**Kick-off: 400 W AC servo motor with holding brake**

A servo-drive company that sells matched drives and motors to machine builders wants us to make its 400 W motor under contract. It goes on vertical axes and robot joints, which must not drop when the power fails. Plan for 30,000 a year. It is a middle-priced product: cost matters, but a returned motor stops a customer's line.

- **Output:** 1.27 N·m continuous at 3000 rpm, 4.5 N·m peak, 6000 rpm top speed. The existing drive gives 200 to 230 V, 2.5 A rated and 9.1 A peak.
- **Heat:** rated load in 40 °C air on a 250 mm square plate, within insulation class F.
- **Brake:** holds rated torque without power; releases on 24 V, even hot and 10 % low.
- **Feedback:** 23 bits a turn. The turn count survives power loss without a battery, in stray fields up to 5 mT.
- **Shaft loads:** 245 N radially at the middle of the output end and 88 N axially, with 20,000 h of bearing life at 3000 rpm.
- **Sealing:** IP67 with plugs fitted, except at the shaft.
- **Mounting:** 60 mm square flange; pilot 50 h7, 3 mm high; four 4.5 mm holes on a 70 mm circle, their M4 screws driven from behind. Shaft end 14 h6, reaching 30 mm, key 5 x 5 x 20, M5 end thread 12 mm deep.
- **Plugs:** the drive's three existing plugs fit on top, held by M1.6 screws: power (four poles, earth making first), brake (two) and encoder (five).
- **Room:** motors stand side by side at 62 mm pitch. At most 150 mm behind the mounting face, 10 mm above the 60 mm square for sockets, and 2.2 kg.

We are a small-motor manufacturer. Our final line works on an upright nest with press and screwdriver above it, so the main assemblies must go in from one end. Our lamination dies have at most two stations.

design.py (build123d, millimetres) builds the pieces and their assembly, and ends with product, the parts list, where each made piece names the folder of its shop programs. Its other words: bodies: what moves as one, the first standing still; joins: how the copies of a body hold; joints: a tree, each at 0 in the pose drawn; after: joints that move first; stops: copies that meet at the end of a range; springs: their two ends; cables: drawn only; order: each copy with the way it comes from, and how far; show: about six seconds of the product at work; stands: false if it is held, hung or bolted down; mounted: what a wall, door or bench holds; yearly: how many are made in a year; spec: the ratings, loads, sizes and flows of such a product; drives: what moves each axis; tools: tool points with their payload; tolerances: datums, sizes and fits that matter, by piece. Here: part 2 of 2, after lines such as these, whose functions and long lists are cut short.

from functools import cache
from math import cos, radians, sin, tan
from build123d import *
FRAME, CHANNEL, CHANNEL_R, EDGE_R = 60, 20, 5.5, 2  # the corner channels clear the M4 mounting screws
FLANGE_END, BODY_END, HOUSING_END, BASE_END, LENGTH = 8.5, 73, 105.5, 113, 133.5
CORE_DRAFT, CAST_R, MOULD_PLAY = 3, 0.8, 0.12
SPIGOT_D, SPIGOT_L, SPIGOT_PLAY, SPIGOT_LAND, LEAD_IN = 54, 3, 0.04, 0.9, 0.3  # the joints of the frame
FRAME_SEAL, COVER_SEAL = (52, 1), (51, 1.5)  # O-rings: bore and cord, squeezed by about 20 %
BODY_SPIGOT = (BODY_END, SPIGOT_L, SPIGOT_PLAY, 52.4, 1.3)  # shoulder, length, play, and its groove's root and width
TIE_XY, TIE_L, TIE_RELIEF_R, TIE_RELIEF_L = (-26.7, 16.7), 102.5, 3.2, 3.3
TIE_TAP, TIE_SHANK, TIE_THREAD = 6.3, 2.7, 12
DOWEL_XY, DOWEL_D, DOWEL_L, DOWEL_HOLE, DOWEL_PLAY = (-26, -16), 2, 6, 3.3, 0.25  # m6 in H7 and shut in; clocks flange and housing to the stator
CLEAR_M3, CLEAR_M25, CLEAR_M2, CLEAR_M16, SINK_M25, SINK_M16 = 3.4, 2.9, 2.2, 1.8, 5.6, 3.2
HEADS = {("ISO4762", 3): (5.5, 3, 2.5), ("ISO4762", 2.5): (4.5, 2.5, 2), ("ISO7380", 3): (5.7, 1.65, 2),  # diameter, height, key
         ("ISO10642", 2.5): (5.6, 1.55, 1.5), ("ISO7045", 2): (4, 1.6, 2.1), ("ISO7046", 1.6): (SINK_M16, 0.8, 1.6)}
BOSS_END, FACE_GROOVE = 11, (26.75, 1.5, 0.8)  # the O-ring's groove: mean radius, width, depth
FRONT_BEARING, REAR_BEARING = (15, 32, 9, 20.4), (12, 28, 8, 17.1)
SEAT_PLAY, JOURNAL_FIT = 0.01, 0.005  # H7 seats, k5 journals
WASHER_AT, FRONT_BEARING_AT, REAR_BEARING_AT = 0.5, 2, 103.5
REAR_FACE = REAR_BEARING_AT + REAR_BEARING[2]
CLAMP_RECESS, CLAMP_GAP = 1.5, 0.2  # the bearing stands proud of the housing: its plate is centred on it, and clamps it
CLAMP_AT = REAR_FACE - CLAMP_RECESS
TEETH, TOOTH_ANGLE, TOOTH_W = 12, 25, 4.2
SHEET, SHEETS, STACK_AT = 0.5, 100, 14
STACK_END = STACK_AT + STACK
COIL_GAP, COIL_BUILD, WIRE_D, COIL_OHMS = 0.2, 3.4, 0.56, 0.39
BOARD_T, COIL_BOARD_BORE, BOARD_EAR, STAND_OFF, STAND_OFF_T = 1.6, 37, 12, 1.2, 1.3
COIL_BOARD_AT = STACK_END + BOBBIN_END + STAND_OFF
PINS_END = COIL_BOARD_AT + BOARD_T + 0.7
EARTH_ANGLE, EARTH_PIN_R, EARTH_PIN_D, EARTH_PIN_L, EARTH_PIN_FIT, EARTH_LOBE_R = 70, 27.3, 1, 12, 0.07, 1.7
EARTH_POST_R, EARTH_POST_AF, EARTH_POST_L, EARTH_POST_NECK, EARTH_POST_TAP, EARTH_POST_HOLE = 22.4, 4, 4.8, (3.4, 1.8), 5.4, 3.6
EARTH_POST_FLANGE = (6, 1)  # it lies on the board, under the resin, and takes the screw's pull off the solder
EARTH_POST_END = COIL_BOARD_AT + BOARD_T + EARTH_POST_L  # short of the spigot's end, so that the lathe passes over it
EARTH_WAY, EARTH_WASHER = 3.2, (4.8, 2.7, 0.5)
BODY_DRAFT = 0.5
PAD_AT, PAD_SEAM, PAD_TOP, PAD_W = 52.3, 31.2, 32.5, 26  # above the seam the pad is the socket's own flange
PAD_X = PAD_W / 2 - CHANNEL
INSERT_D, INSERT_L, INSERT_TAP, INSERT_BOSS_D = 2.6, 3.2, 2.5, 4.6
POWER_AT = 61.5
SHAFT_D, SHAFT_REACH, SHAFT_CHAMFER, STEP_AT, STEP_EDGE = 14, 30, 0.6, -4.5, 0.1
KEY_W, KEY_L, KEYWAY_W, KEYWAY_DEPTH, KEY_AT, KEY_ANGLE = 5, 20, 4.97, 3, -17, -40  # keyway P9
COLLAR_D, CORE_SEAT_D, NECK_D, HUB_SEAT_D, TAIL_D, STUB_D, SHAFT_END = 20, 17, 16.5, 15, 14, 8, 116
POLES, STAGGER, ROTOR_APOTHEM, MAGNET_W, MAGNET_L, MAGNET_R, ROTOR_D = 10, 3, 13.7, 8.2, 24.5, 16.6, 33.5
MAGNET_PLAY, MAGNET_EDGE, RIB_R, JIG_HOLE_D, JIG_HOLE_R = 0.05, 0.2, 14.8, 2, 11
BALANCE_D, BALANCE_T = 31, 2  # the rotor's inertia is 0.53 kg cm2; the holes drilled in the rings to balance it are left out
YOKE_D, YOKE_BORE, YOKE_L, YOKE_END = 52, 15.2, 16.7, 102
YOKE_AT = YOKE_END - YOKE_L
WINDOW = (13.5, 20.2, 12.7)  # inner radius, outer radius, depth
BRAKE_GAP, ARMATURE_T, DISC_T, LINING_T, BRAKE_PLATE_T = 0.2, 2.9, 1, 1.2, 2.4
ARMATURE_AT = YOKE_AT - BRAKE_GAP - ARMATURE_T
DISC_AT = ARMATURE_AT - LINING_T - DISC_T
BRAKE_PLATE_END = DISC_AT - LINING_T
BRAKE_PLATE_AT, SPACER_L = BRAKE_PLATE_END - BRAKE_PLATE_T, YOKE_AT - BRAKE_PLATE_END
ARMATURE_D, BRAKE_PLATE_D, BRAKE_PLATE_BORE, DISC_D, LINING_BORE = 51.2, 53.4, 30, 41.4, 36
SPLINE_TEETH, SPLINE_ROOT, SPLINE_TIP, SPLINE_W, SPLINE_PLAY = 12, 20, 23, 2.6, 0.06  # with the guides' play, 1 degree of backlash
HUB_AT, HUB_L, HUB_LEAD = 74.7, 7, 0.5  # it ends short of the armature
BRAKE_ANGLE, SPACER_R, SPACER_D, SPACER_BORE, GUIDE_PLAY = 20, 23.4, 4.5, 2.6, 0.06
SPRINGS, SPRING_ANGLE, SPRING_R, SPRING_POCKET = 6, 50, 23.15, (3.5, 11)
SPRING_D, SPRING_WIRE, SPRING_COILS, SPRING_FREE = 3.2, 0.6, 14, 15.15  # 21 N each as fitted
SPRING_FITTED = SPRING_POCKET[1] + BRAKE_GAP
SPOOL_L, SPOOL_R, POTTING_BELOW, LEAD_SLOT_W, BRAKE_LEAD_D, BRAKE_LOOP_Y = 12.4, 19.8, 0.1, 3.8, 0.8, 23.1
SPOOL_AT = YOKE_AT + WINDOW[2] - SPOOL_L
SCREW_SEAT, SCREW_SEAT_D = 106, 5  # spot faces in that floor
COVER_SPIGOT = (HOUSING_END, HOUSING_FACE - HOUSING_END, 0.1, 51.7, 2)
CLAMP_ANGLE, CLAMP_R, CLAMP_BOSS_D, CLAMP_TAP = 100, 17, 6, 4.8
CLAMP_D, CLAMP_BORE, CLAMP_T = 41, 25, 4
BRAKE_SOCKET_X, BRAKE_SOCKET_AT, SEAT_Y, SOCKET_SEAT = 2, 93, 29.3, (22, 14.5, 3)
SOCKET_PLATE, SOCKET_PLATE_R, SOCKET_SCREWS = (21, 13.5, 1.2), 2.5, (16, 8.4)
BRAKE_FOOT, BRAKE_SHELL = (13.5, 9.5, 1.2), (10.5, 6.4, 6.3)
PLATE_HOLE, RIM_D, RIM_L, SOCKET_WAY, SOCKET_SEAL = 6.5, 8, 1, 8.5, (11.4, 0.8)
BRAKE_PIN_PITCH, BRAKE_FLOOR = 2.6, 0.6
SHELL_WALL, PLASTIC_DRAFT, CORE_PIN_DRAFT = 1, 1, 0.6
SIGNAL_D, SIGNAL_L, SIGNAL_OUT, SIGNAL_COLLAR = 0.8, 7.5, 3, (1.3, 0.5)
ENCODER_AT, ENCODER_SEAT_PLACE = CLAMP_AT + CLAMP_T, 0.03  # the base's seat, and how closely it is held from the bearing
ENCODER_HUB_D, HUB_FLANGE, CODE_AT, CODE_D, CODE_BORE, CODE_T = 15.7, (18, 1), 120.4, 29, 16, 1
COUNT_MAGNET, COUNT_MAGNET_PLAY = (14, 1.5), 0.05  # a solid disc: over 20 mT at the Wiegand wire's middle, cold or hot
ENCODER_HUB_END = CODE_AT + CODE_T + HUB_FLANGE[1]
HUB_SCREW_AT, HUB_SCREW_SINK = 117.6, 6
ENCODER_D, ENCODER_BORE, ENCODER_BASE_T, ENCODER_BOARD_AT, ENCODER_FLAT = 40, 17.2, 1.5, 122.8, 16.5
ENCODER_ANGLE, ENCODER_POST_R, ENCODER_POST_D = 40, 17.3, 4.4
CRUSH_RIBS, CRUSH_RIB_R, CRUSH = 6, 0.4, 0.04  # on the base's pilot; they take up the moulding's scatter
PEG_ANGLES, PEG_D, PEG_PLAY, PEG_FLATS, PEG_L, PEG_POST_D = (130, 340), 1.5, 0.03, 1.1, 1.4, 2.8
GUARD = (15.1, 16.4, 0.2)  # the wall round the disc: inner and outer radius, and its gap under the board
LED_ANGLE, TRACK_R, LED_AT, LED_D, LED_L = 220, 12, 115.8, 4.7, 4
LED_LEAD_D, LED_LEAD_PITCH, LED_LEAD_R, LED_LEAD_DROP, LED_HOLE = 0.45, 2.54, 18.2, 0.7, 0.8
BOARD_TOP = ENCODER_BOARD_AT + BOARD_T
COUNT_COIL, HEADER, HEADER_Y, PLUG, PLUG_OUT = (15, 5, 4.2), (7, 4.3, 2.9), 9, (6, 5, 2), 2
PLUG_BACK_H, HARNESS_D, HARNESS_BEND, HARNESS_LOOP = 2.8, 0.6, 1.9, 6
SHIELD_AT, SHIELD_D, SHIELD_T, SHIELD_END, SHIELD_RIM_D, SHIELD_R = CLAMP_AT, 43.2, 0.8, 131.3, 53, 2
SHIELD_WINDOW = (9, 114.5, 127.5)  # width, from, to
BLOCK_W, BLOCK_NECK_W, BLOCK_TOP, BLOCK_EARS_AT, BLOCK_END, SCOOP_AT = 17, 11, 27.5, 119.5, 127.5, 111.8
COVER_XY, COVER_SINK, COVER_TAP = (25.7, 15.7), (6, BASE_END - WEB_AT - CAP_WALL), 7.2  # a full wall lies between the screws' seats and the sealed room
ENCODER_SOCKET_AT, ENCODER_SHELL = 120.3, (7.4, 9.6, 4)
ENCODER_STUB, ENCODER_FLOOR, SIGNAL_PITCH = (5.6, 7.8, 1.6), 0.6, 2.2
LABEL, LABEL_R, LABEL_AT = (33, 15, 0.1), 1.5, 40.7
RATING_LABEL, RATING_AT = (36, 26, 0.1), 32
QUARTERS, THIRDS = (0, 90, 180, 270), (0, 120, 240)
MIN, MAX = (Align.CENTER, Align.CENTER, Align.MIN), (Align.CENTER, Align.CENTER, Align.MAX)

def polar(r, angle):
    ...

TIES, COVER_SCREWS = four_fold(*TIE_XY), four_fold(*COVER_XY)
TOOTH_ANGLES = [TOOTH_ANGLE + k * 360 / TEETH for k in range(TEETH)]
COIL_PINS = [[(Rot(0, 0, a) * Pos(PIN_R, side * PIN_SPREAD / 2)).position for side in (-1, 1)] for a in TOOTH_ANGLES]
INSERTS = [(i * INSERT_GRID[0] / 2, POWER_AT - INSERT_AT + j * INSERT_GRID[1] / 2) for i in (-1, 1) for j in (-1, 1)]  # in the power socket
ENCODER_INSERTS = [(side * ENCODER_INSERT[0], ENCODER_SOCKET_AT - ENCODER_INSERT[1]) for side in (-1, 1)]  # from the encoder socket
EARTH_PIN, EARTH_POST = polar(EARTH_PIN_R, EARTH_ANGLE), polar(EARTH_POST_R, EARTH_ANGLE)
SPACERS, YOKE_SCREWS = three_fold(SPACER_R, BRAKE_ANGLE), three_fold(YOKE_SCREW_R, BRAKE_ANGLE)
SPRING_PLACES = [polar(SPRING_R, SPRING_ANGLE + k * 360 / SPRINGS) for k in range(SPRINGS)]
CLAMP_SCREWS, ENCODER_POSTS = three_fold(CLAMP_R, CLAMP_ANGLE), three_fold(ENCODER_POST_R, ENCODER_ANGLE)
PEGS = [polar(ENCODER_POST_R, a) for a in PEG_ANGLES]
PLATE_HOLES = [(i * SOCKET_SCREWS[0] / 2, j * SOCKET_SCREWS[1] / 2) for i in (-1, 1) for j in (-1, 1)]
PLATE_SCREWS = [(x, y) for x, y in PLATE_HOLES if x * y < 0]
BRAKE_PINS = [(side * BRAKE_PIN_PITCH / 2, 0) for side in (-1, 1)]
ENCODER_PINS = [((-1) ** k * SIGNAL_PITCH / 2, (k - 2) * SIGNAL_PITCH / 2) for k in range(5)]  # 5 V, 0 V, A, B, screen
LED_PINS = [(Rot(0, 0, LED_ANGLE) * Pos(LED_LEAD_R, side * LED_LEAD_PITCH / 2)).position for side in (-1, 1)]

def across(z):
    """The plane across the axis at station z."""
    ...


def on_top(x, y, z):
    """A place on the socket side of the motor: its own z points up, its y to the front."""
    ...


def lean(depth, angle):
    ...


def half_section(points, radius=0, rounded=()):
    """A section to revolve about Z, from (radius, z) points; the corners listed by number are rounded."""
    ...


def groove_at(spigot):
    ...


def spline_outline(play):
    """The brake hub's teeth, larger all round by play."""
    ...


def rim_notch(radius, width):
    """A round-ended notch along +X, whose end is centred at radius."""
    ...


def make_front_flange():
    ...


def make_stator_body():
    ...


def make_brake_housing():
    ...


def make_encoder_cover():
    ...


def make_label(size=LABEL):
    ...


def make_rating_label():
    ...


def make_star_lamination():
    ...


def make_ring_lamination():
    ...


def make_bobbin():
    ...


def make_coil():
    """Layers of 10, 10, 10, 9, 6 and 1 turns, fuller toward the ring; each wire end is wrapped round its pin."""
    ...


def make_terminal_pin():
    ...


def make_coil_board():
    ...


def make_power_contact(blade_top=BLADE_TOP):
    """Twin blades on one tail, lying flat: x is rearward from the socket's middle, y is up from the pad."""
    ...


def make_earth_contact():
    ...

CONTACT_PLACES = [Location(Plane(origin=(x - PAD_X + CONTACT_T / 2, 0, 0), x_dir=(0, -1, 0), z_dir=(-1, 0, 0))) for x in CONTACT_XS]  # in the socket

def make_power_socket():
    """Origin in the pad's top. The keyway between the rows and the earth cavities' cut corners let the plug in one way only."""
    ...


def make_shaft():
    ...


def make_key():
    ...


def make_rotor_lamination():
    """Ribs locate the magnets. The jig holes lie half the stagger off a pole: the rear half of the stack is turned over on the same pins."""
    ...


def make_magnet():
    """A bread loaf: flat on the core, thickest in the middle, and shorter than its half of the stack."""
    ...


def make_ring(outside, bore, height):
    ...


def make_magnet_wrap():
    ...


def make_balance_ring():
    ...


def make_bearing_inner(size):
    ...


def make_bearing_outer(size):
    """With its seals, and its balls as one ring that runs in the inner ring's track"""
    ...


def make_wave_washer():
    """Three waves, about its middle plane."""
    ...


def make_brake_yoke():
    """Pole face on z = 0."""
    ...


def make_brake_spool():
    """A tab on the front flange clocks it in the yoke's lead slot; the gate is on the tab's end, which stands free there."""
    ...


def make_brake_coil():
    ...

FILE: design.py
def make_brake_potting():
    inner, outer, depth = WINDOW
    level = SPOOL_L - depth + POTTING_BELOW
    with BuildPart() as potting:
        revolve(half_section([(inner, level), (outer, level), (outer, SPOOL_L), (SPOOL_R, SPOOL_L), (SPOOL_R, 0), (inner, 0)]), Axis.Z)
        with BuildSketch(on_top(BRAKE_SOCKET_X, inner, BRAKE_SOCKET_AT - SPOOL_AT)):
            SlotOverall(2 * BRAKE_LEAD_D + 0.3, BRAKE_LEAD_D + 0.2)  # the two leads leave here
        extrude(amount=outer, mode=Mode.SUBTRACT)
        add(make_brake_spool(), mode=Mode.SUBTRACT)
    return potting.part


def make_brake_spring():
    return make_ring(SPRING_D, SPRING_D - 2 * SPRING_WIRE, SPRING_FITTED)


def brake_plate_outline(outside=BRAKE_PLATE_D, bore=BRAKE_PLATE_BORE, guides=False):
    with BuildSketch() as outline:
        Circle(outside / 2)
        add(rim_notch(EARTH_POST_R, EARTH_WAY), rotation=EARTH_ANGLE, mode=Mode.SUBTRACT)
        for a in THIRDS * guides:
            add(rim_notch(SPACER_R, SPACER_D + 2 * GUIDE_PLAY), rotation=BRAKE_ANGLE + a, mode=Mode.SUBTRACT)
        fillet([v for v in outline.vertices() if Vector(v).length > outside / 2 - 1e-6 and abs(v.Y) > 1e-6], 1)
        Circle(bore / 2, mode=Mode.SUBTRACT)
    return outline.sketch


def make_armature():
    """Covers both poles of the yoke. It slides on the three spacers, which also take its torque."""
    with BuildPart() as armature:
        extrude(brake_plate_outline(ARMATURE_D, YOKE_BORE, guides=True), amount=ARMATURE_T)
    return armature.part


def make_brake_plate():
    with BuildPart() as plate:
        extrude(brake_plate_outline(), amount=BRAKE_PLATE_T)
        with Locations(-Plane.XY), Locations(*[(x, -y) for x, y in SPACERS]):
            CounterSinkHole(CLEAR_M25 / 2, SINK_M25 / 2, BRAKE_PLATE_T, 90)
    return plate.part


def make_spacer():
    """Sets the brake's gap: ground in lengths 0.02 apart, and picked by the measured height of armature and lined disc. The middle length is drawn."""
    return make_ring(SPACER_D, SPACER_BORE, SPACER_L)


def make_brake_disc():
    with BuildPart() as disc:
        with BuildSketch():
            Circle(DISC_D / 2)
            add(spline_outline(SPLINE_PLAY), mode=Mode.SUBTRACT)
        extrude(amount=DISC_T)
    return disc.part


def make_brake_lining():
    """Drawn to size; the lined disc is ground flat as one after bonding"""
    return make_ring(DISC_D, LINING_BORE, LINING_T)


def make_brake_hub():
    """At the rear end each tooth is roofed, and leads the disc on; a land round the roof keeps the punch from a feather edge."""
    full, land = HUB_L - HUB_LEAD, 0.2
    with BuildPart() as hub:
        extrude(spline_outline(0), amount=full)
        with BuildSketch(across(full)):
            Circle(SPLINE_ROOT / 2 - land)
        extrude(amount=HUB_LEAD, taper=45)
        with BuildSketch(across(full)), PolarLocations(SPLINE_TIP / 2 - land, SPLINE_TEETH):
            Rectangle(SPLINE_W, SPLINE_W - 2 * land, align=(Align.MAX, Align.CENTER))
        extrude(amount=HUB_LEAD, taper=45)
        Hole(HUB_SEAT_D / 2)
    return hub.part


def socket_plate_outline():
    with BuildSketch() as outline:
        RectangleRounded(*SOCKET_PLATE[:2], SOCKET_PLATE_R)
        Circle(PLATE_HOLE / 2, mode=Mode.SUBTRACT)
        with Locations(*PLATE_HOLES):
            Circle(CLEAR_M16 / 2, mode=Mode.SUBTRACT)
    return outline.sketch


def make_socket_plate():
    with BuildPart() as plate:
        extrude(socket_plate_outline(), amount=SOCKET_PLATE[2])
        with Locations(across(SOCKET_PLATE[2])), Locations(*PLATE_SCREWS):
            CounterSinkHole(CLEAR_M16 / 2, SINK_M16 / 2, SOCKET_PLATE[2], 90)
    return plate.part


def signal_pin_outline():
    r, (collar, height), tail = SIGNAL_D / 2, SIGNAL_COLLAR, SIGNAL_OUT - SIGNAL_L
    return [(0, tail), (r, tail), (r, -1 - height), (collar / 2, -1 - height), (collar / 2, -1), (r, -1), (r, SIGNAL_OUT - 0.3), (r - 0.15, SIGNAL_OUT), (0, SIGNAL_OUT)]


def make_signal_pin():
    """Origin in the socket's floor; the collar anchors it in the plastic."""
    with BuildPart() as pin:
        revolve(half_section(signal_pin_outline()), Axis.Z)
    return pin.part


def make_brake_socket():
    """Moulded through its plate; origin in the plate's top."""
    width, length, height = BRAKE_SHELL
    with BuildPart() as socket:
        with BuildSketch():
            RectangleRounded(*BRAKE_FOOT[:2], SOCKET_PLATE_R)
        extrude(amount=BRAKE_FOOT[2], taper=PLASTIC_DRAFT)
        with BuildSketch():
            RectangleRounded(width, length, 1)
        extrude(amount=height, taper=PLASTIC_DRAFT)
        Cylinder(PLATE_HOLE / 2, SOCKET_PLATE[2], align=MAX)
        with Locations(across(-SOCKET_PLATE[2])):
            Cylinder(RIM_D / 2, RIM_L, align=MAX)
        with BuildSketch(-across(height)) as mouth:
            Rectangle(width - 2 * SHELL_WALL - 0.2, length - 2 * SHELL_WALL - 0.2)
            chamfer(mouth.vertices().group_by(Axis.Y)[-1], 1)  # keys the plug
        extrude(amount=height - BRAKE_FLOOR, taper=PLASTIC_DRAFT, mode=Mode.SUBTRACT)
        with Locations(across(BRAKE_FLOOR)), Locations(*BRAKE_PINS):
            add(make_signal_pin(), mode=Mode.SUBTRACT)
    return socket.part


# Encoder
def clamp_bore():
    recess_r, r = REAR_BEARING[1] / 2 + SEAT_PLAY, CLAMP_BORE / 2
    return [(recess_r + LEAD_IN, 0), (recess_r, LEAD_IN), (recess_r, CLAMP_RECESS), (r, CLAMP_RECESS), (r, CLAMP_T)]


def make_bearing_plate():
    """Clamps the rear bearing's outer ring, on which its recess centres it, and carries the encoder.
    The encoder's seat is faced from the recess's floor, since the web between them sets the code disc's gap."""
    with BuildPart() as plate:
        Cylinder(CLAMP_D / 2, CLAMP_T, align=MIN)
        revolve(half_section([(0, 0), *clamp_bore(), (0, CLAMP_T)]), Axis.Z, mode=Mode.SUBTRACT)
        with Locations(across(CLAMP_T)):
            with Locations(*CLAMP_SCREWS):
                CounterSinkHole(CLEAR_M25 / 2, SINK_M25 / 2, CLAMP_T, 90)
            with Locations(*ENCODER_POSTS):
                Hole(2 / 2)
    return plate.part


def encoder_hub_sizes():
    """Heights above the bearing: the flange that the disc lies under, top, floor of the magnet's recess, end of the shaft's bore, screw seat."""
    return [z - REAR_FACE for z in (CODE_AT + CODE_T, ENCODER_HUB_END, ENCODER_HUB_END - COUNT_MAGNET[1], SHAFT_END + 0.3, HUB_SCREW_AT)]


def make_encoder_hub():
    """Its screw draws it against the rear bearing's inner ring. The disc has play on it, so that its track can be centred on the bore."""
    shoulder, top, floor, bore_end, seat = encoder_hub_sizes()
    r, flange_r, recess_r = ENCODER_HUB_D / 2, HUB_FLANGE[0] / 2, COUNT_MAGNET[0] / 2 + COUNT_MAGNET_PLAY
    with BuildPart() as hub:
        revolve(half_section([(STUB_D / 2 + LEAD_IN, 0), (r - LEAD_IN, 0), (r, LEAD_IN), (r, shoulder), (flange_r, shoulder), (flange_r, top), (recess_r + LEAD_IN, top),
                              (recess_r, top - LEAD_IN), (recess_r, floor), (HUB_SCREW_SINK / 2, floor), (HUB_SCREW_SINK / 2, seat), (CLEAR_M3 / 2, seat),
                              (CLEAR_M3 / 2, bore_end), (STUB_D / 2, bore_end), (STUB_D / 2, LEAD_IN)]), Axis.Z)
    return hub.part


def make_code_disc():
    return make_ring(CODE_D, CODE_BORE, CODE_T)


def make_count_magnet():
    with BuildPart() as magnet:
        Cylinder(COUNT_MAGNET[0] / 2, COUNT_MAGNET[1], align=MAX)
    return magnet.part


def make_encoder_base():
    ledge, height, pilot_r = LED_AT - ENCODER_AT, ENCODER_BOARD_AT - ENCODER_AT, CLAMP_BORE / 2 - MOULD_PLAY
    led = Rot(0, 0, LED_ANGLE) * Pos(TRACK_R, 0)
    inner, outer, guard_top = *GUARD[:2], height - GUARD[2]
    with BuildPart() as base:
        Cylinder(ENCODER_D / 2, ENCODER_BASE_T, align=MIN)
        Cylinder(pilot_r, ENCODER_BASE_T, align=MAX)  # pilot in the bearing plate
        with PolarLocations(CLAMP_BORE / 2 + CRUSH - CRUSH_RIB_R, CRUSH_RIBS, 180 / CRUSH_RIBS):
            Cylinder(CRUSH_RIB_R, ENCODER_BASE_T, align=MAX)
        revolve(half_section([(pilot_r - LEAD_IN, -ENCODER_BASE_T), (pilot_r + LEAD_IN, -ENCODER_BASE_T), (pilot_r + LEAD_IN, 2 * LEAD_IN - ENCODER_BASE_T)]),
                Axis.Z, mode=Mode.SUBTRACT)
        Cylinder(pilot_r - ENCODER_BASE_T, ENCODER_BASE_T, align=MAX, mode=Mode.SUBTRACT)
        Hole(ENCODER_BORE / 2)
        # a wall up to the board keeps the harness from the disc
        slope = lean(guard_top, PLASTIC_DRAFT)
        revolve(half_section([(inner, 0), (outer, 0), (outer - slope, guard_top), (inner + slope, guard_top)]), Axis.Z)
        with BuildSketch():
            with Locations(*ENCODER_POSTS):
                Circle(ENCODER_POST_D / 2 + 0.1)
            with Locations(*PEGS):
                Circle(PEG_POST_D / 2 + 0.1)
        extrude(amount=height, taper=PLASTIC_DRAFT)
        # two pegs locate the board; the second is relieved toward the first
        with Locations(across(height)), Locations(*PEGS):
            Cylinder(PEG_D / 2 - PEG_PLAY, PEG_L, align=MIN)
        chamfer(base.edges().group_by(Axis.Z)[-1], LEAD_IN)
        with Locations(Pos(*PEGS[1], height) * Rot(0, 0, sum(PEG_ANGLES) / 2)), GridLocations(0, 2 * PEG_FLATS, 1, 2):
            Box(PEG_D, PEG_FLATS, PEG_L, align=MIN, mode=Mode.SUBTRACT)
        with BuildSketch(), Locations(*ENCODER_POSTS):
            Circle(CLEAR_M2 / 2)
        extrude(amount=height, taper=-CORE_PIN_DRAFT, mode=Mode.SUBTRACT)
        # the LED's holder; it, the wall and the floor are slotted for the leads
        with BuildSketch(), Locations(led):
            Circle(LED_D / 2 + 1.1)
        extrude(amount=ledge + LED_L - 1.2, taper=PLASTIC_DRAFT)
        with Locations(led * Pos(0, 0, ledge)):
            Cylinder(LED_D / 2 + MOULD_PLAY, LED_L, align=MIN, mode=Mode.SUBTRACT)
        with BuildSketch(across(ledge - LED_LEAD_DROP - LED_LEAD_D / 2)), Locations(led * Pos(-1, 0)):
            Rectangle(LED_LEAD_R - TRACK_R + 1.6, LED_LEAD_PITCH + 0.8, align=(Align.MIN, Align.CENTER))
        extrude(amount=height, taper=-PLASTIC_DRAFT, mode=Mode.SUBTRACT)
    return base.part


def make_led():
    """A lensed can; its two leads are formed outward and up to the board."""
    out, up = LED_LEAD_R - TRACK_R, BOARD_TOP + 0.8 - LED_AT
    with BuildPart() as led:
        Cylinder(LED_D / 2, LED_L, align=MIN)
        fillet(led.edges().filter_by(GeomType.CIRCLE).sort_by(Axis.Z)[-1], 1)
        for y in (-LED_LEAD_PITCH / 2, LED_LEAD_PITCH / 2):
            with BuildLine() as lead:
                FilletPolyline((0, y, 0.5), (0, y, -LED_LEAD_DROP), (out, y, -LED_LEAD_DROP), (out, y, up), radius=0.5)
            with BuildSketch(across(0.5)), Locations((0, y)):
                Circle(LED_LEAD_D / 2)
            sweep(path=lead.line)
    return led.part


def encoder_board_outline():
    with BuildSketch() as outline:
        Circle(ENCODER_D / 2)
        with Locations((0, ENCODER_FLAT)):
            Rectangle(ENCODER_D, ENCODER_D, align=(Align.CENTER, Align.MIN), mode=Mode.SUBTRACT)  # the harness passes here
    return outline.sketch


def make_encoder_board():
    with BuildPart() as board:
        extrude(encoder_board_outline(), amount=BOARD_T)
        with Locations(*ENCODER_POSTS):
            Hole(CLEAR_M2 / 2)
        with Locations(*PEGS):
            Hole(PEG_D / 2)
        with Locations(*LED_PINS):
            Hole(LED_HOLE / 2)
    return board.part


def make_count_coil():
    """A Wiegand wire in its pick-up coil, between two solder feet."""
    length, width, height = COUNT_COIL
    with BuildPart() as coil:
        with GridLocations(length - 2, 0, 2, 1):
            Box(2, width, height, align=MIN)
        with Locations((0, 0, height / 2)):
            Cylinder(height / 2 - 0.2, length - 2, rotation=(0, 90, 0))
    return coil.part


def make_harness_header():
    with BuildPart() as header:
        Box(*HEADER, align=MIN)
        add(make_harness_plug(), mode=Mode.SUBTRACT)
    return header.part


def make_harness_plug():
    """As it sits in the header; the rib keys it."""
    middle = HEADER[1] / 2 + PLUG_OUT - PLUG[1] / 2
    with BuildPart() as plug:
        with Locations((0, middle, HEADER[2] / 2)):
            Box(*PLUG)
        with Locations((-2, middle, (HEADER[2] + PLUG[2]) / 2)):
            Box(0.6, PLUG[1], 0.4)
        with Locations((0, (HEADER[1] + PLUG_OUT) / 2, HEADER[2] / 2)):
            Box(PLUG[0], PLUG_OUT, PLUG_BACK_H)
    return plug.part


def shield_section(side):
    """The cup's outer (side 0) or inner (side 1) face, closed to the axis; origin under its rim."""
    t, r, depth = SHIELD_T * side, SHIELD_D / 2, SHIELD_END - SHIELD_AT
    with BuildSketch(Plane.XZ) as section:
        Polygon((0, -5), (SHIELD_D, -5), (SHIELD_D, SHIELD_T - t), (r - t, SHIELD_T - t), (r - t, depth - t), (0, depth - t), align=None)
        corners = [v for v in section.vertices() if abs(v.X - r + t) < 1e-6]
        rim, crown = sorted(corners, key=lambda v: v.Y)
        fillet(rim, SHIELD_R + t)
        fillet(section.vertices().sort_by_distance(crown)[0], SHIELD_R + SHIELD_T - t)
    return section.sketch


def make_shield():
    width, start, end = SHIELD_WINDOW
    with BuildPart() as shield:
        revolve(shield_section(0), Axis.Z)
        revolve(shield_section(1), Axis.Z, mode=Mode.SUBTRACT)
        Cylinder(SHIELD_RIM_D / 2, 2 * SHIELD_D, mode=Mode.INTERSECT)
        with BuildSketch(on_top(0, 0, (start + end) / 2 - SHIELD_AT)):
            RectangleRounded(width, end - start, 1.5)
        extrude(amount=SHIELD_D, mode=Mode.SUBTRACT)
    return shield.part


def make_encoder_socket():
    """Origin in the top of the cover's block."""
    width, length, height = ENCODER_SHELL
    with BuildPart() as socket:
        with BuildSketch():
            RectangleRounded(width, length, 1)
        extrude(amount=height, taper=PLASTIC_DRAFT)
        with BuildSketch():
            RectangleRounded(*ENCODER_STUB[:2], 0.8)
        extrude(amount=-ENCODER_STUB[2])
        with BuildSketch(-across(height)) as mouth:
            Rectangle(width - 2 * SHELL_WALL, length - 2 * SHELL_WALL)
            chamfer(mouth.vertices().group_by(Axis.X)[0], 1)  # keys the plug
        extrude(amount=height - ENCODER_FLOOR, taper=PLASTIC_DRAFT, mode=Mode.SUBTRACT)
        with Locations(across(ENCODER_FLOOR)), Locations(*ENCODER_PINS):
            add(make_signal_pin(), mode=Mode.SUBTRACT)
    return socket.part


# Standard parts
def make_o_ring(bore, cord):
    with BuildPart() as ring:
        Torus((bore + cord) / 2, cord / 2)
    return ring.part


def make_screw(kind, d, length):
    """Origin in the face that bears; a countersunk screw's is in its top."""
    head_d, head_h, key = HEADS[kind, d]
    r, big, tip = d / 2, head_d / 2, 0.12 * d
    head = {"ISO4762": [(r, 0), (big, 0), (big, 0.9 * head_h), (0.9 * big, head_h), (0, head_h)],
            "ISO7380": [(r, 0), (big, 0), (big, 0.15 * head_h), (0.85 * big, 0.55 * head_h), (0.45 * big, head_h), (0, head_h)],
            "ISO7045": [(r, 0), (big, 0), (big, 0.45 * head_h), (0.85 * big, 0.8 * head_h), (0.58 * big, head_h), (0, head_h)],
            "ISO7046": [(r, -head_h), (big, 0), (0, 0)],
            "ISO10642": [(r, -head_h), (big, 0), (0, 0)]}[kind]
    with BuildPart() as screw:
        revolve(half_section([(0, -length), (r - tip, -length), (r, tip - length), *head]), Axis.Z)
        with BuildSketch(across(head[-1][1])):
            if kind in ("ISO7045", "ISO7046"):
                Rectangle(key, key / 4)
                Rectangle(key / 4, key)
            else:
                RegularPolygon(key / 2, 6, major_radius=False)
        extrude(amount=-0.55 * head_h, mode=Mode.SUBTRACT)
    return screw.part


def make_tie_screw():
    """A socket head on a long shank; the thread is rolled on its end."""
    with BuildPart() as screw:
        add(make_screw("ISO4762", 3, TIE_L))
        with Locations(across(TIE_THREAD - TIE_L)):
            add(make_ring(4, TIE_SHANK, TIE_L - TIE_THREAD), mode=Mode.SUBTRACT)
    return screw.part


def make_dowel():
    with BuildPart() as dowel:
        Cylinder(DOWEL_D / 2, DOWEL_L, align=MIN)
        chamfer(dowel.edges().filter_by(GeomType.CIRCLE), 0.2)
    return dowel.part


def make_plug_insert():
    with BuildPart() as insert:
        Cylinder(INSERT_D / 2, INSERT_L, align=MAX)
        Hole(1.6 / 2, INSERT_TAP)
    return insert.part


def earth_post_outside():
    """A hexagon and a flange, which the resin holds against turning and pulling, on a neck that is soldered in the board. Origin in its open end."""
    with BuildPart() as post:
        with BuildSketch():
            RegularPolygon(EARTH_POST_AF / 2, 6, major_radius=False)
        extrude(amount=-EARTH_POST_L)
        with Locations(across(-EARTH_POST_L)):
            Cylinder(EARTH_POST_FLANGE[0] / 2, EARTH_POST_FLANGE[1], align=MIN)
        Cylinder(EARTH_POST_NECK[0] / 2, EARTH_POST_L + EARTH_POST_NECK[1], align=MAX)
    return post.part


def make_earth_post():
    with BuildPart() as post:
        add(earth_post_outside())
        Hole(2.5 / 2, EARTH_POST_TAP)
    return post.part


def make_earth_pin():
    with BuildPart() as pin:
        Cylinder(EARTH_PIN_D / 2, EARTH_PIN_L, align=MAX)
    return pin.part


MOTOR = Location(Plane(origin=(0, 0, FRAME / 2), x_dir=(0, 1, 0), z_dir=(1, 0, 0)))


def at(z, xy=(0, 0), angle=0):
    return MOTOR * Pos(xy[0], xy[1], z) * Rot(0, 0, angle)


def world(x, y, z):
    return [z, x, y + FRAME / 2]


def on_side(side, z):
    """A place on the drafted side of the stator body; side -1 is the one toward -y."""
    x = side * (FRAME / 2 - lean(PAD_AT - z, BODY_DRAFT))
    return MOTOR * Pos(x, 0, z) * Rot(0, side * (90 + BODY_DRAFT), 0)


POWER_PLACE = MOTOR * on_top(PAD_X, PAD_TOP, POWER_AT)
SEAT_PLACE = MOTOR * on_top(BRAKE_SOCKET_X, SEAT_Y, BRAKE_SOCKET_AT)
BRAKE_PLACE = SEAT_PLACE * Pos(0, 0, SOCKET_PLATE[2])
ENCODER_PLACE = MOTOR * on_top(0, BLOCK_TOP, ENCODER_SOCKET_AT)
FRAME_SEALS_AT = [FLANGE_END - FACE_GROOVE[2] / 2, groove_at(BODY_SPIGOT) + BODY_SPIGOT[4] / 2]
MAGNETS_AT = [STACK_AT + MAGNET_PLAY + MAGNET_L / 2, STACK_END - MAGNET_PLAY - MAGNET_L / 2]  # the gap between the rows takes up the stack's tolerance
TURNED_OVER = Pos(0, 0, SHEET) * Rot(0, 0, STAGGER) * Rot(180, 0, 0)  # a rotor lamination of the rear half

if __name__ == "__main__":
    star, ring, rotor_sheet, magnet = make_star_lamination(), make_ring_lamination(), make_rotor_lamination(), make_magnet()
    bobbin, coil, terminal, contact, signal_pin = make_bobbin(), make_coil(), make_terminal_pin(), make_power_contact(), make_signal_pin()
    assembly = Compound(children=[
        MOTOR * make_front_flange(),  # Front flange-1
        MOTOR * make_stator_body(),  # Stator body-1
        MOTOR * make_brake_housing(),  # Brake housing-1
        MOTOR * make_encoder_cover(),  # Encoder cover-1
        *[at(HOUSING_END, xy) * make_tie_screw() for xy in TIES],  # Tie screw
        *[at(z - DOWEL_L / 2, DOWEL_XY) * make_dowel() for z in (FLANGE_END, BODY_END)],  # Dowel
        *[at(BASE_END - COVER_SINK[1], xy) * make_screw("ISO7380", 3, 12) for xy in COVER_SCREWS],  # Cover screw
        *[at(z) * make_o_ring(*FRAME_SEAL) for z in FRAME_SEALS_AT],  # Frame seal
        at(groove_at(COVER_SPIGOT) + COVER_SPIGOT[4] / 2) * make_o_ring(*COVER_SEAL),  # Cover seal-1
        on_side(-1, LABEL_AT) * make_label(),  # Approval label-1
        on_side(1, RATING_AT) * make_rating_label(),  # Rating label-1
        *[at(STACK_AT + k * SHEET, angle=TOOTH_ANGLE) * star for k in range(SHEETS)],  # Star lamination
        *[at(STACK_AT + k * SHEET) * ring for k in range(SHEETS)],  # Ring lamination
        *[at(STACK_AT, angle=a) * bobbin for a in TOOTH_ANGLES],  # Bobbin
        *[at(STACK_AT, angle=a) * coil for a in TOOTH_ANGLES],  # Stator coil
        *[at(PINS_END, (pin.X, pin.Y), a) * terminal for a, pair in zip(TOOTH_ANGLES, COIL_PINS) for pin in pair],  # Terminal pin
        at(PINS_END, EARTH_PIN) * make_earth_pin(),  # Earth pin-1
        at(EARTH_POST_END, EARTH_POST) * make_earth_post(),  # Earth post-1
        at(COIL_BOARD_AT) * make_coil_board(),  # Coil board-1
        POWER_PLACE * make_power_socket(),  # Power socket-1

        *[POWER_PLACE * place * contact for place in CONTACT_PLACES[:3]],  # Power contact
        POWER_PLACE * CONTACT_PLACES[3] * make_earth_contact(),  # Earth contact-1
        *[place * Pos(x, y) * make_plug_insert() for place, xys in ((POWER_PLACE, INSERTS), (ENCODER_PLACE, ENCODER_INSERTS)) for x, y in xys],  # Plug insert
        at(0, angle=KEY_ANGLE) * make_shaft(),  # Shaft-1
        at(KEY_AT, polar(SHAFT_D / 2 - KEYWAY_DEPTH, KEY_ANGLE), KEY_ANGLE) * make_key(),  # Key-1
        *[at(STACK_AT + k * SHEET) * (Pos() if k < SHEETS / 2 else TURNED_OVER) * rotor_sheet for k in range(SHEETS)],  # Rotor lamination
        *[at(z, angle=row * STAGGER + k * 360 / POLES) * magnet for row, z in enumerate(MAGNETS_AT) for k in range(POLES)],  # Rotor magnet
        *[at(z) * make_balance_ring() for z in (STACK_AT - BALANCE_T, STACK_END)],  # Balance ring
        at(STACK_AT) * make_magnet_wrap(),  # Magnet wrap-1
        at((WASHER_AT + FRONT_BEARING_AT) / 2) * make_wave_washer(),  # Wave washer-1
        at(FRONT_BEARING_AT) * make_bearing_inner(FRONT_BEARING),  # Front bearing inner-1
        at(FRONT_BEARING_AT) * make_bearing_outer(FRONT_BEARING),  # Front bearing outer-1
        at(REAR_BEARING_AT) * make_bearing_inner(REAR_BEARING),  # Rear bearing inner-1
        at(REAR_BEARING_AT) * make_bearing_outer(REAR_BEARING),  # Rear bearing outer-1
        at(CLAMP_AT) * make_bearing_plate(),  # Bearing plate-1
        *[at(ENCODER_AT, xy) * make_screw("ISO10642", 2.5, 8) for xy in CLAMP_SCREWS],  # Bearing plate screw
        at(YOKE_AT) * make_brake_yoke(),  # Brake yoke-1
        at(SPOOL_AT) * make_brake_spool(),  # Brake spool-1
        at(SPOOL_AT) * make_brake_coil(),  # Brake coil-1
        at(SPOOL_AT) * make_brake_potting(),  # Brake potting-1
        *[at(YOKE_AT - BRAKE_GAP, xy) * make_brake_spring() for xy in SPRING_PLACES],  # Brake spring
        at(ARMATURE_AT) * make_armature(),  # Armature-1
        at(DISC_AT) * make_brake_disc(),  # Brake disc-1
        *[at(z) * make_brake_lining() for z in (BRAKE_PLATE_END, DISC_AT + DISC_T)],  # Brake lining
        at(HUB_AT) * make_brake_hub(),  # Brake hub-1
        at(BRAKE_PLATE_AT) * make_brake_plate(),  # Brake plate-1
        *[at(BRAKE_PLATE_END, xy) * make_spacer() for xy in SPACERS],  # Spacer
        *[at(BRAKE_PLATE_AT, xy) * Rot(180, 0, 0) * make_screw("ISO10642", 2.5, 14) for xy in SPACERS],  # Brake plate screw
        *[at(SCREW_SEAT, xy) * make_screw("ISO4762", 2.5, 8) for xy in YOKE_SCREWS],  # Yoke screw
        at(SCREW_SEAT, EARTH_POST) * make_ring(*EARTH_WASHER),  # Earth washer-1
        at(SCREW_SEAT + EARTH_WASHER[2], EARTH_POST) * make_screw("ISO4762", 2.5, 35),  # Earth screw-1
        SEAT_PLACE * make_socket_plate(),  # Socket plate-1
        SEAT_PLACE * Pos(0, 0, -SOCKET_SEAL[1] / 2) * make_o_ring(9, 1),  # Socket seal-1
        BRAKE_PLACE * make_brake_socket(),  # Brake socket-1
        *[BRAKE_PLACE * Pos(x, y, 0) * make_screw("ISO7046", 1.6, 3) for x, y in PLATE_SCREWS],  # Socket screw
        *[BRAKE_PLACE * Pos(x, y, BRAKE_FLOOR) * signal_pin for x, y in BRAKE_PINS],  # Brake pin
        at(REAR_FACE) * make_encoder_hub(),  # Encoder hub-1
        at(HUB_SCREW_AT) * make_screw("ISO4762", 3, 8),  # Hub screw-1
        at(CODE_AT) * make_code_disc(),  # Code disc-1
        at(ENCODER_HUB_END) * make_count_magnet(),  # Count magnet-1
        at(ENCODER_AT) * make_encoder_base(),  # Encoder base-1
        at(LED_AT, polar(TRACK_R, LED_ANGLE), LED_ANGLE) * make_led(),  # Encoder LED-1
        at(ENCODER_BOARD_AT) * make_encoder_board(),  # Encoder board-1
        at(BOARD_TOP) * make_count_coil(),  # Count coil-1
        at(BOARD_TOP, (0, HEADER_Y)) * make_harness_header(),  # Harness header-1
        at(BOARD_TOP, (0, HEADER_Y)) * make_harness_plug(),  # Harness plug-1
        *[at(BOARD_TOP, xy) * make_screw("ISO7045", 2, 14) for xy in ENCODER_POSTS],  # Encoder screw
        at(SHIELD_AT) * make_shield(),  # Shield-1
        ENCODER_PLACE * make_encoder_socket(),  # Encoder socket-1
        *[ENCODER_PLACE * Pos(x, y, ENCODER_FLOOR) * signal_pin for x, y in ENCODER_PINS],  # Encoder pin
    ])


def made(folder, material, finish, **more):
    return {"folder": folder, "material": material, "finish": finish, **more}


def bought(name, finish, material, grams, **more):
    return {"bought": name, "finish": finish, "material": material, "grams": grams, **more}


def thread(d, pitch, start, end, male=False):
    return {"male": male, "d": d, "pitch": pitch, "from": list(start), "to": list(end)}


def copies(name, count, first=1):
    return [f"{name}-{k}" for k in range(first, first + count)]


def stacked(name):
    """Each lamination is bonded to the one before by its baking varnish."""
    return [[a, b, "glue"] for a, b in zip(copies(name, SHEETS), copies(name, SHEETS - 1, 2))]


def put(names, way=None, travel=20, **more):
    step = {"put": [names] if isinstance(names, str) else names, **more}
    return {**step, "from": list(way), "travel": travel} if way else step


def stack_steps(name):
    return [put(f"{name}-1"), *[put(copy, REAR, 5) for copy in copies(name, SHEETS - 1, 2)]]


def outward(angle):
    return [0, *polar(1, angle)]


def wire(d, colour, *points):
    """A lead on the frame through (place, direction) pairs in motor coordinates."""
    return {"d": d, "finish": colour + " plastic", "through": [["frame", world(*place), [way[2], way[0], way[1]]] for place, way in points]}


def brake_lead(pin, colour):
    """One turn of slack lies in the yoke's slot, so that the socket can be lifted for soldering."""
    first, last, r = pin[0] / 3, pin[0], 3 * BRAKE_LEAD_D
    tail = SEAT_Y + SOCKET_PLATE[2] + BRAKE_FLOOR + SIGNAL_OUT - SIGNAL_L
    turn = [((BRAKE_SOCKET_X + first + (last - first) * a / 360, BRAKE_LOOP_Y + polar(r, a)[1], BRAKE_SOCKET_AT - r + polar(r, a)[0]), (0, *polar(1, -a)))
            for a in (*QUARTERS, 360)]
    start = BRAKE_SOCKET_X + first
    return wire(BRAKE_LEAD_D, colour, ((start, (SPOOL_R ** 2 - start ** 2) ** 0.5, BRAKE_SOCKET_AT), RISE), *turn, ((BRAKE_SOCKET_X + last, tail, BRAKE_SOCKET_AT), RISE))


def harness_lead(way, pin, colour):
    """A loop over the board lets the cover be held off while the plug goes in or out."""
    x, y, z = way - 2, HEADER_Y + HEADER[1] / 2 + PLUG_OUT, BOARD_TOP + HEADER[2] / 2
    top, r, tail = z + 2 * HARNESS_BEND, HARNESS_LOOP - x, BLOCK_TOP + ENCODER_FLOOR + SIGNAL_OUT - SIGNAL_L
    loop = [((HARNESS_LOOP - polar(r, a)[0], -polar(r, a)[1], top), (*polar(1, a - 90), 0)) for a in (0, 90, 180)]
    return wire(HARNESS_D, colour, ((x, y, z), RISE), ((x, y + HARNESS_BEND, z + HARNESS_BEND), BACK), ((x, y, top), (0, -1, 0)), *loop,
                ((9 - 0.7 * x, 13 - 0.7 * x, top - 0.6), (-0.7, 0.7, -0.2)), ((3 - 0.5 * x, 18.2 - 0.45 * x, z - 0.7), (-0.5, 0.3, -0.8)),
                ((pin[0], tail, ENCODER_SOCKET_AT - pin[1]), RISE))


REAR, FRONT, UP = (1, 0, 0), (-1, 0, 0), (0, 0, 1)  # in the product's frame
BACK, RISE = (0, 0, 1), (0, 1, 0)  # in motor coordinates
AXIS = {"at": world(0, 0, 0), "axis": [1, 0, 0]}
BLACK, STEEL = "black plastic", "bright steel"
CONTACTS = [*copies("Power contact", 3), "Earth contact-1"]

product = {
    "name": "400 W AC servo motor with holding brake, 60 mm frame",
    "yearly": 30000,
    # All screws but the earth screw, which has a spring washer, go in with thread locker; it isn't listed as a join
    # A film of heat-conducting paste lies between flange and stator body, inside the O-ring; it isn't drawn
    "pieces": {
        "Front flange": made("front_flange", "aluminium A380", "aluminium", threads=[thread(3, 0.5, (*xy, FLANGE_END), (*xy, FLANGE_END - TIE_TAP)) for xy in TIES]),
        "Stator body": made("stator_body", "bakelite", BLACK),
        "Brake housing": made("brake_housing", "aluminium A380", "aluminium"),
        "Encoder cover": made("encoder_cover", "PBT-GF30", BLACK),
        "Tie screw": made("tie_screw", "bolt steel 23MnB4", "blackened steel", threads=[thread(3, 0.5, (0, 0, -TIE_L), (0, 0, TIE_THREAD - TIE_L), male=True)]),
        "Dowel": {"bought": "ISO2338 2x6"},
        "Cover screw": {"bought": "ISO7380 M3x12"},
        "Frame seal": {"bought": "ORING 52x1", "material": "rubber FKM"},
        "Cover seal": {"bought": "ORING 51x1.5", "material": "rubber FKM"},
        "Approval label": made("approval_label", "PET", "white plastic"),
        "Rating label": made("rating_label", "PET", "white plastic"),
        "Star lamination": made("star_lamination", "electrical steel M400-50A", "steel"),
        "Ring lamination": made("ring_lamination", "electrical steel M400-50A", "steel"),
        "Bobbin": made("bobbin", "PA66", "ivory plastic"),  # heat-stabilised
        "Stator coil": bought(f"enamelled copper wire {WIRE_D} mm grade 2, class F, 46 turns, {COIL_OHMS} ohm", "copper", "copper", 12.6),
        "Terminal pin": bought("square terminal pin 0.64 x 6.5, tinned", "tin", "brass", 0.02),
        "Earth pin": bought("press-in pin 1 x 12, tinned", "tin", "brass", 0.08),
        "Earth post": bought("blind solder-in standoff M2.5, hexagon 4 x 4.8, flange 6, tinned", "tin", "brass", 0.6, threads=[thread(2.5, 0.45, (0, 0, 0), (0, 0, -EARTH_POST_TAP))]),
        "Coil board": made("coil_board", "FR4", "green"),
        "Power socket": made("power_socket", "PBT-GF30 V0", BLACK),
        "Power contact": made("power_contact", "brass C260", "tin"),
        "Earth contact": made("earth_contact", "brass C260", "tin"),
        "Plug insert": bought("blind knurled mould-in insert M1.6, 2.6 x 3.2", "nickel", "brass", 0.1, threads=[thread(1.6, 0.35, (0, 0, 0), (0, 0, -INSERT_TAP))]),
        "Shaft": made("shaft", "steel C45", STEEL),
        "Key": bought("parallel key DIN 6885 A 5 x 5 x 20", STEEL, "steel", 3.7),
        "Rotor lamination": made("rotor_lamination", "electrical steel M400-50A", "steel"),
        "Rotor magnet": bought("NdFeB magnet N48SH, bread loaf 8.2 x 2.9 x 24.5", "nickel", "NdFeB", 4.1),
        "Balance ring": made("balance_ring", "brass C260", "brass"),
        "Magnet wrap": bought("glass-fibre banding tape with epoxy, 0.15 thick", "#c9b98a plastic", "glass fibre", 1.5),
        "Wave washer": bought("wave spring washer 31.4 x 26.4 x 0.4, 2.2 high, for a 32 mm bearing, 40 N", "blackened steel", "spring steel", 0.7, flexible=True),
        "Front bearing inner": {"bought": "BEARING 6002"},
        "Front bearing outer": {"bought": "BEARING 6002"},
        "Rear bearing inner": {"bought": "BEARING 6001"},
        "Rear bearing outer": {"bought": "BEARING 6001"},
        "Bearing plate": made("bearing_plate", "structural steel S355", "zinc steel"),
        "Bearing plate screw": {"bought": "ISO10642 M2.5x8"},
        "Brake yoke": made("brake_yoke", "sintered steel", "steel"),
        "Brake spool": made("brake_spool", "PA6", "ivory plastic"),
        "Brake coil": bought("enamelled copper wire 0.2 mm, 1150 turns, brake coil 24 V 8.5 W", "copper", "copper", 35.5),
        "Brake potting": bought("epoxy potting resin", BLACK, "epoxy", 1.1),
        "Brake spring": made("brake_spring", "spring steel", "steel"),
        "Armature": made("armature", "steel DC01", "steel"),
        "Brake disc": made("brake_disc", "steel DC01", "steel"),
        "Brake lining": made("brake_lining", "bakelite", "#5a4632 plastic"),
        "Brake hub": made("brake_hub", "sintered steel", "steel"),
        "Brake plate": made("brake_plate", "steel DC01", "steel"),
        "Spacer": made("spacer", "mild steel S235", "steel"),
        "Brake plate screw": {"bought": "ISO10642 M2.5x14"},
        "Yoke screw": {"bought": "ISO4762 M2.5x8"},
        "Earth washer": bought("serrated conical spring washer M2.5, 4.8 x 2.7 x 0.5", "zinc steel", "spring steel", 0.05),
        "Earth screw": {"bought": "ISO4762 M2.5x35", "finish": "zinc steel"},
        "Socket plate": made("socket_plate", "steel DC01", "nickel"),
        "Socket seal": {"bought": "ORING 9x1", "material": "rubber FKM"},
        "Brake socket": made("brake_socket", "PBT-GF30 V0", BLACK),
        "Socket screw": bought("countersunk screw ISO 7046 M1.6 x 3", "nickel", "steel", 0.05, threads=[thread(1.6, 0.35, (0, 0, -0.8), (0, 0, -3), male=True)]),
        "Brake pin": made("signal_pin", "brass C260", "gold"),
        "Encoder hub": made("encoder_hub", "aluminium 6061-T6", "aluminium"),
        "Hub screw": {"bought": "ISO4762 M3x8"},
        "Code disc": bought("glass code disc 29 x 16 x 1, 1024 lines with absolute track", "clear", "glass", 1.1),
        "Count magnet": bought("sintered NdFeB disc magnet N35SH, 14 x 1.5, two poles across, Br 1.17 T, rated 150 C", "nickel", "NdFeB", 1.7),
        "Encoder base": made("encoder_base", "PBT-GF30", BLACK),
        "Encoder LED": bought("infrared LED 850 nm 20 mA, collimated, metal can 4.7", "nickel", "steel", 0.3),
        "Encoder board": made("encoder_board", "FR4", "green"),
        "Count coil": bought("Wiegand pulse sensor, surface mount, 15 x 5", "copper", "copper", 0.9),
        "Harness header": bought("side-entry header, 1 mm pitch, 5 ways, rated 125 C", "ivory plastic", "PA6", 0.1),
        "Harness plug": bought("crimp plug, 1 mm pitch, 5 ways, rated 125 C", "white plastic", "PA6", 0.1),
        "Encoder screw": {"bought": "ISO7045 M2x14"},
        "Shield": made("shield", "steel DC01", "zinc steel"),
        "Encoder socket": made("encoder_socket", "PBT-GF30", BLACK),
        "Encoder pin": made("signal_pin", "brass C260", "gold"),
    },
    "bodies": {
        "frame": ["Front flange-1"],
        "rotor": ["Shaft-1", "Key-1", *copies("Rotor lamination", SHEETS), *copies("Rotor magnet", 2 * POLES), "Magnet wrap-1", *copies("Balance ring", 2),
                  "Front bearing inner-1", "Rear bearing inner-1", "Brake hub-1", "Encoder hub-1", "Hub screw-1", "Code disc-1", "Count magnet-1"],
        "armature": ["Armature-1"],
        "disc": ["Brake disc-1", *copies("Brake lining", 2)],
    },
    "joins": [
        *stacked("Star lamination"), *stacked("Ring lamination"), *stacked("Rotor lamination"),
        *[[star, ring, "press"] for star, ring in zip(copies("Star lamination", SHEETS), copies("Ring lamination", SHEETS))],
        *[[sheet, "Shaft-1", "press"] for sheet in [*copies("Rotor lamination", SHEETS), *copies("Balance ring", 2)]],  # on the knurl
        *[[f"Bobbin-{k // 2 + 1}", pin, "overmould"] for k, pin in enumerate(copies("Terminal pin", 2 * TEETH))],
        *[[f"Stator coil-{k // 2 + 1}", pin, "solder"] for k, pin in enumerate(copies("Terminal pin", 2 * TEETH))],
        *[[coil, bobbin, "linked"] for coil, bobbin in zip(copies("Stator coil", TEETH), copies("Bobbin", TEETH))],
        *[[pin, "Coil board-1", "solder"] for pin in [*copies("Terminal pin", 2 * TEETH), *CONTACTS, "Earth pin-1", "Earth post-1"]],
        ["Earth pin-1", f"Ring lamination-{SHEETS}", "press"],  # it bites in the last nine laminations
        *[["Power socket-1", inside, "overmould"] for inside in [*CONTACTS, *copies("Plug insert", 4)]],
        *[["Encoder cover-1", insert, "overmould"] for insert in copies("Plug insert", 2, 5)],
        # the resin also fills the slots and so pots the coils, the star and the pins
        *[["Stator body-1", inside, "overmould"] for inside in [*copies("Ring lamination", SHEETS), *copies("Bobbin", TEETH), "Coil board-1", "Power socket-1", "Earth post-1"]],
        ["Approval label-1", "Stator body-1", "glue"], ["Rating label-1", "Stator body-1", "glue"],
        ["Key-1", "Shaft-1", "press"], ["Front bearing inner-1", "Shaft-1", "press"], ["Rear bearing inner-1", "Shaft-1", "press"], ["Encoder hub-1", "Shaft-1", "press"],
        ["Brake hub-1", "Shaft-1", "press"],  # on the knurl
        # each magnet is bonded along all its laminations; only its end on the balance ring is listed
        *[[magnet, f"Balance ring-{1 + k // POLES}", "glue"] for k, magnet in enumerate(copies("Rotor magnet", 2 * POLES))],
        *[["Magnet wrap-1", magnet, "glue"] for magnet in copies("Rotor magnet", 2 * POLES)],
        ["Brake coil-1", "Brake spool-1", "linked"], ["Brake potting-1", "Brake yoke-1", "glue"], ["Brake potting-1", "Brake spool-1", "glue"],
        *[[lining, "Brake disc-1", "glue"] for lining in copies("Brake lining", 2)],
        *[["Brake socket-1", inside, "overmould"] for inside in ["Socket plate-1", *copies("Brake pin", 2)]],
        *[["Encoder socket-1", pin, "overmould"] for pin in copies("Encoder pin", 5)],
        ["Encoder socket-1", "Encoder cover-1", "glue"], ["Shield-1", "Encoder cover-1", "glue"],
        ["Code disc-1", "Encoder hub-1", "glue"], ["Count magnet-1", "Encoder hub-1", "glue"], ["Encoder LED-1", "Encoder base-1", "glue"],
        *[[part, "Encoder board-1", "solder"] for part in ("Encoder LED-1", "Count coil-1", "Harness header-1")],
        ["Harness plug-1", "Harness header-1", "press"],  # a friction lock that unplugs
    ],
    "joints": [
        # the brake coil pulls the armature against the springs; it is only switched, so it isn't among the drives
        {"name": "brake", "type": "slide", "on": "frame", "moves": "armature", **AXIS, "range": [0, BRAKE_GAP]},
        {"name": "shaft", "type": "hinge", "on": "frame", "moves": "rotor", **AXIS, "after": {"brake": BRAKE_GAP}},
        {"name": "disc float", "type": "slide", "on": "rotor", "moves": "disc", **AXIS, "range": [0, BRAKE_GAP], "after": {"brake": BRAKE_GAP}},
    ],
    "stops": [
        {"joint": "brake", "at": 0, "between": ["Armature-1", "Brake lining-2"]},
        {"joint": "brake", "at": BRAKE_GAP, "between": ["Armature-1", "Brake yoke-1"]},
        {"joint": "disc float", "at": 0, "between": ["Brake lining-1", "Brake plate-1"]},
        {"joint": "disc float", "at": BRAKE_GAP, "between": ["Brake lining-2", "Armature-1"]},
    ],
    "springs": [{"copy": spring, "from": ["armature", world(*xy, YOKE_AT - BRAKE_GAP)], "to": ["frame", world(*xy, YOKE_AT + SPRING_POCKET[1])]}
                for spring, xy in zip(copies("Brake spring", SPRINGS), SPRING_PLACES)],
    "drives": [
        {"joint": "shaft", "by": ["Stator coil-1", "Rotor magnet-1"], "rated": 1.27, "peak": 4.5, "speed": 36000, "brake": True},
    ],
    "tools": [{"on": "Shaft-1", "at": world(0, 0, -SHAFT_REACH / 2), "payload_kg": 25}],  # a motor has no payload: this is its radial rating, 245 N
    # Supply rails, all from the servo drive's cabinet, which also holds the fuses, the overload trip, safe torque off and the stop circuit:
    #   U, V, W: inverter, 200 V class, 2.5 A rated, 9.1 A peak; power contacts 1 to 3, coil board, terminal pins, twelve coils in star
    #   earth: earth contact, coil board, earth pin in the core, earth post, its own screw to the brake housing, tie screws to the flange
    #   brake: 24 V 0.36 A from the drive's brake output, with its surge suppressor; brake pins, two leads, brake coil; no current closes it
    #   encoder: 5 V 0.1 A and the RS-485 pair from the drive's encoder port; five pins, harness, keyed plug, encoder board
    "cables": [
        *[brake_lead(pin, colour) for pin, colour in zip(BRAKE_PINS, ("yellow", "blue"))],
        *[harness_lead(way, pin, colour) for way, (pin, colour) in enumerate(zip(ENCODER_PINS, ("red", "black", "blue", "white", "grey")))],
    ],
    "order": [
        {"group": "star", "steps": stack_steps("Star lamination")},
        {"group": "ring", "steps": stack_steps("Ring lamination")},
        {"group": "rotor core", "steps": stack_steps("Rotor lamination")},
        *[{"group": f"pole {k + 1}", "steps": [put(copies("Terminal pin", 2, 2 * k + 1)), put(f"Bobbin-{k + 1}", FRONT, 10),
                                               put(f"Stator coil-{k + 1}", in_place="wound")]} for k in range(TEETH)],
        {"group": "power socket", "steps": [put([*CONTACTS, *copies("Plug insert", 4)]), put("Power socket-1", UP)]},
        {"group": "coil board", "steps": [put("Coil board-1"), put("Earth post-1", REAR), put("@power socket", FRONT)]},
        {"group": "stator", "steps": [
            put("@star"), *[put(f"@pole {k + 1}", outward(a), 12) for k, a in enumerate(TOOTH_ANGLES)],
            put("@ring", FRONT, 55), put("Earth pin-1", REAR), put("@coil board", REAR),
            put("Stator body-1", REAR, 80), put("Frame seal-2", REAR)]},
        {"group": "brake coil", "steps": [put("Brake spool-1"), put("Brake coil-1", in_place="wound")]},
        {"group": "disc", "steps": [put("Brake disc-1"), put("Brake lining-1", FRONT), put("Brake lining-2", REAR)]},
        {"group": "brake", "steps": [
            put("Brake yoke-1"), put("@brake coil", FRONT), put("Brake potting-1", in_place="poured"), put(copies("Brake spring", SPRINGS), FRONT),
            put(copies("Spacer", 3), FRONT), put("Armature-1", FRONT), put("@disc", FRONT), put("Brake plate-1", FRONT), put(copies("Brake plate screw", 3), FRONT)]},
        {"group": "brake socket", "steps": [put(["Socket plate-1", *copies("Brake pin", 2)]), put("Brake socket-1", UP)]},
        {"group": "rear end", "steps": [
            put("Brake housing-1"), put("@brake", FRONT, 30), put(copies("Yoke screw", 3), REAR), put("Socket seal-1", UP), put("@brake socket", UP),
            put(copies("Socket screw", 2), UP), put("Cover seal-1", REAR)]},
        # both bearings are pressed on before the rotor goes into the motor, with the shaft standing on the anvil
        {"group": "rotor", "steps": [
            put("Shaft-1"), put("Balance ring-1", REAR, 110), put("@rotor core", REAR, 110),
            *[put(magnet, outward(k // POLES * STAGGER + k * 360 / POLES), 10) for k, magnet in enumerate(copies("Rotor magnet", 2 * POLES))],
            put("Balance ring-2", REAR, 60), put("Magnet wrap-1", in_place="wound"),
            put(["Front bearing inner-1", "Front bearing outer-1"], FRONT, 45), put("Brake hub-1", REAR, 40),
            put("@rear end", REAR, 50),  # with the brake released, so that the hub can centre the disc
            put(["Rear bearing inner-1", "Rear bearing outer-1"], REAR)]},
        # the hub turns on a spindle under a camera, and the disc is nudged until its track runs true to 0.003 before the glue is cured
        {"group": "code wheel", "steps": [put("Encoder hub-1"), put("Code disc-1", FRONT)]},
        {"group": "encoder base", "steps": [put("Encoder base-1"), put("Encoder LED-1", REAR)]},
        {"group": "encoder board", "steps": [put("Encoder board-1"), put(["Count coil-1", "Harness header-1"], REAR)]},
        {"group": "encoder socket", "steps": [put(copies("Encoder pin", 5)), put("Encoder socket-1", UP)]},
        {"group": "cover", "steps": [put(copies("Plug insert", 2, 5)), put("Encoder cover-1", (0, 0, -1), 40), put("Shield-1", FRONT, 30), put("@encoder socket", UP)]},
        put("Front flange-1"), put("Dowel-1", REAR), put("Frame seal-1", REAR), put("Wave washer-1", REAR), put("@stator", REAR), put("Dowel-2", REAR),
        put("@rotor", REAR, 110),  # it hangs in the brake housing; a centre in its output end leads it down, clear of the stator's bore
        put(copies("Tie screw", 4), REAR, 110),
        put("Earth washer-1", REAR), put("Earth screw-1", REAR, 45),  # tightened to 0.2 Nm
        put("Bearing plate-1", REAR), put(copies("Bearing plate screw", 3), REAR),
        # the hub is pressed on with the motor standing on the shaft's end face and its flange clear of the nest, so that no bearing takes the force
        put("@encoder base", REAR), put("@code wheel", REAR), put("Hub screw-1", REAR), put("Count magnet-1", REAR),
        # once the board is on, the zero is set, and the error that is left is mapped against a reference encoder and stored
        put("@encoder board", REAR), put(copies("Encoder screw", 3), REAR),
        put("Harness plug-1", UP, 10), put("@cover", REAR, 30), put(copies("Cover screw", 4), REAR),
        put("Key-1", outward(KEY_ANGLE), 10), put("Approval label-1", (0, -1, 0), 5), put("Rating label-1", (0, 1, 0), 5),
    ],
    "show": [
        {"move": {"brake": BRAKE_GAP}, "seconds": 0.4}, {"move": {"disc float": BRAKE_GAP / 2}, "seconds": 0.1},
        {"move": {"shaft": 180}, "seconds": 1}, {"move": {"shaft": 1080}, "seconds": 2, "steady": True}, {"move": {"shaft": 0}, "seconds": 2},
        {"move": {"disc float": 0}, "seconds": 0.1}, {"move": {"brake": 0}, "seconds": 0.4},
    ],
    "tolerances": {"Bearing plate": {"datums": [[(CLAMP_BORE + REAR_BEARING[1]) / 4, 0, CLAMP_RECESS], [REAR_BEARING[1] / 2 + SEAT_PLAY, 0, CLAMP_RECESS / 2],
                                                [CLAMP_SCREWS[0][0] + CLEAR_M25 / 2, CLAMP_SCREWS[0][1], CLAMP_RECESS / 2]],
                                     "features": [{"at": [CLAMP_R, 0, CLAMP_T], "place": ENCODER_SEAT_PLACE}]}},
    "stands": False,
    "mounted": ["Front flange-1"],
    "spec": {
        "size": [LENGTH + SHAFT_REACH, FRAME, None], "grams": 1900, "volts": 230, "watts": 400,
        "ip": 67,  # with the plugs on, and not at the shaft, which has no oil seal
        "mates": [["Front flange-1", "PCD 70"], ["Shaft-1", "M5"]],
        "loads": [{"on": "Shaft-1", "newtons": 245, "way": [0, 0, -1], "at": world(0, 0, -SHAFT_REACH / 2)},
                  {"on": "Shaft-1", "newtons": 88, "way": [1, 0, 0], "at": world(0, 0, -SHAFT_REACH)}, {"joint": "shaft", "newton_metres": 4.5}],
    },
}
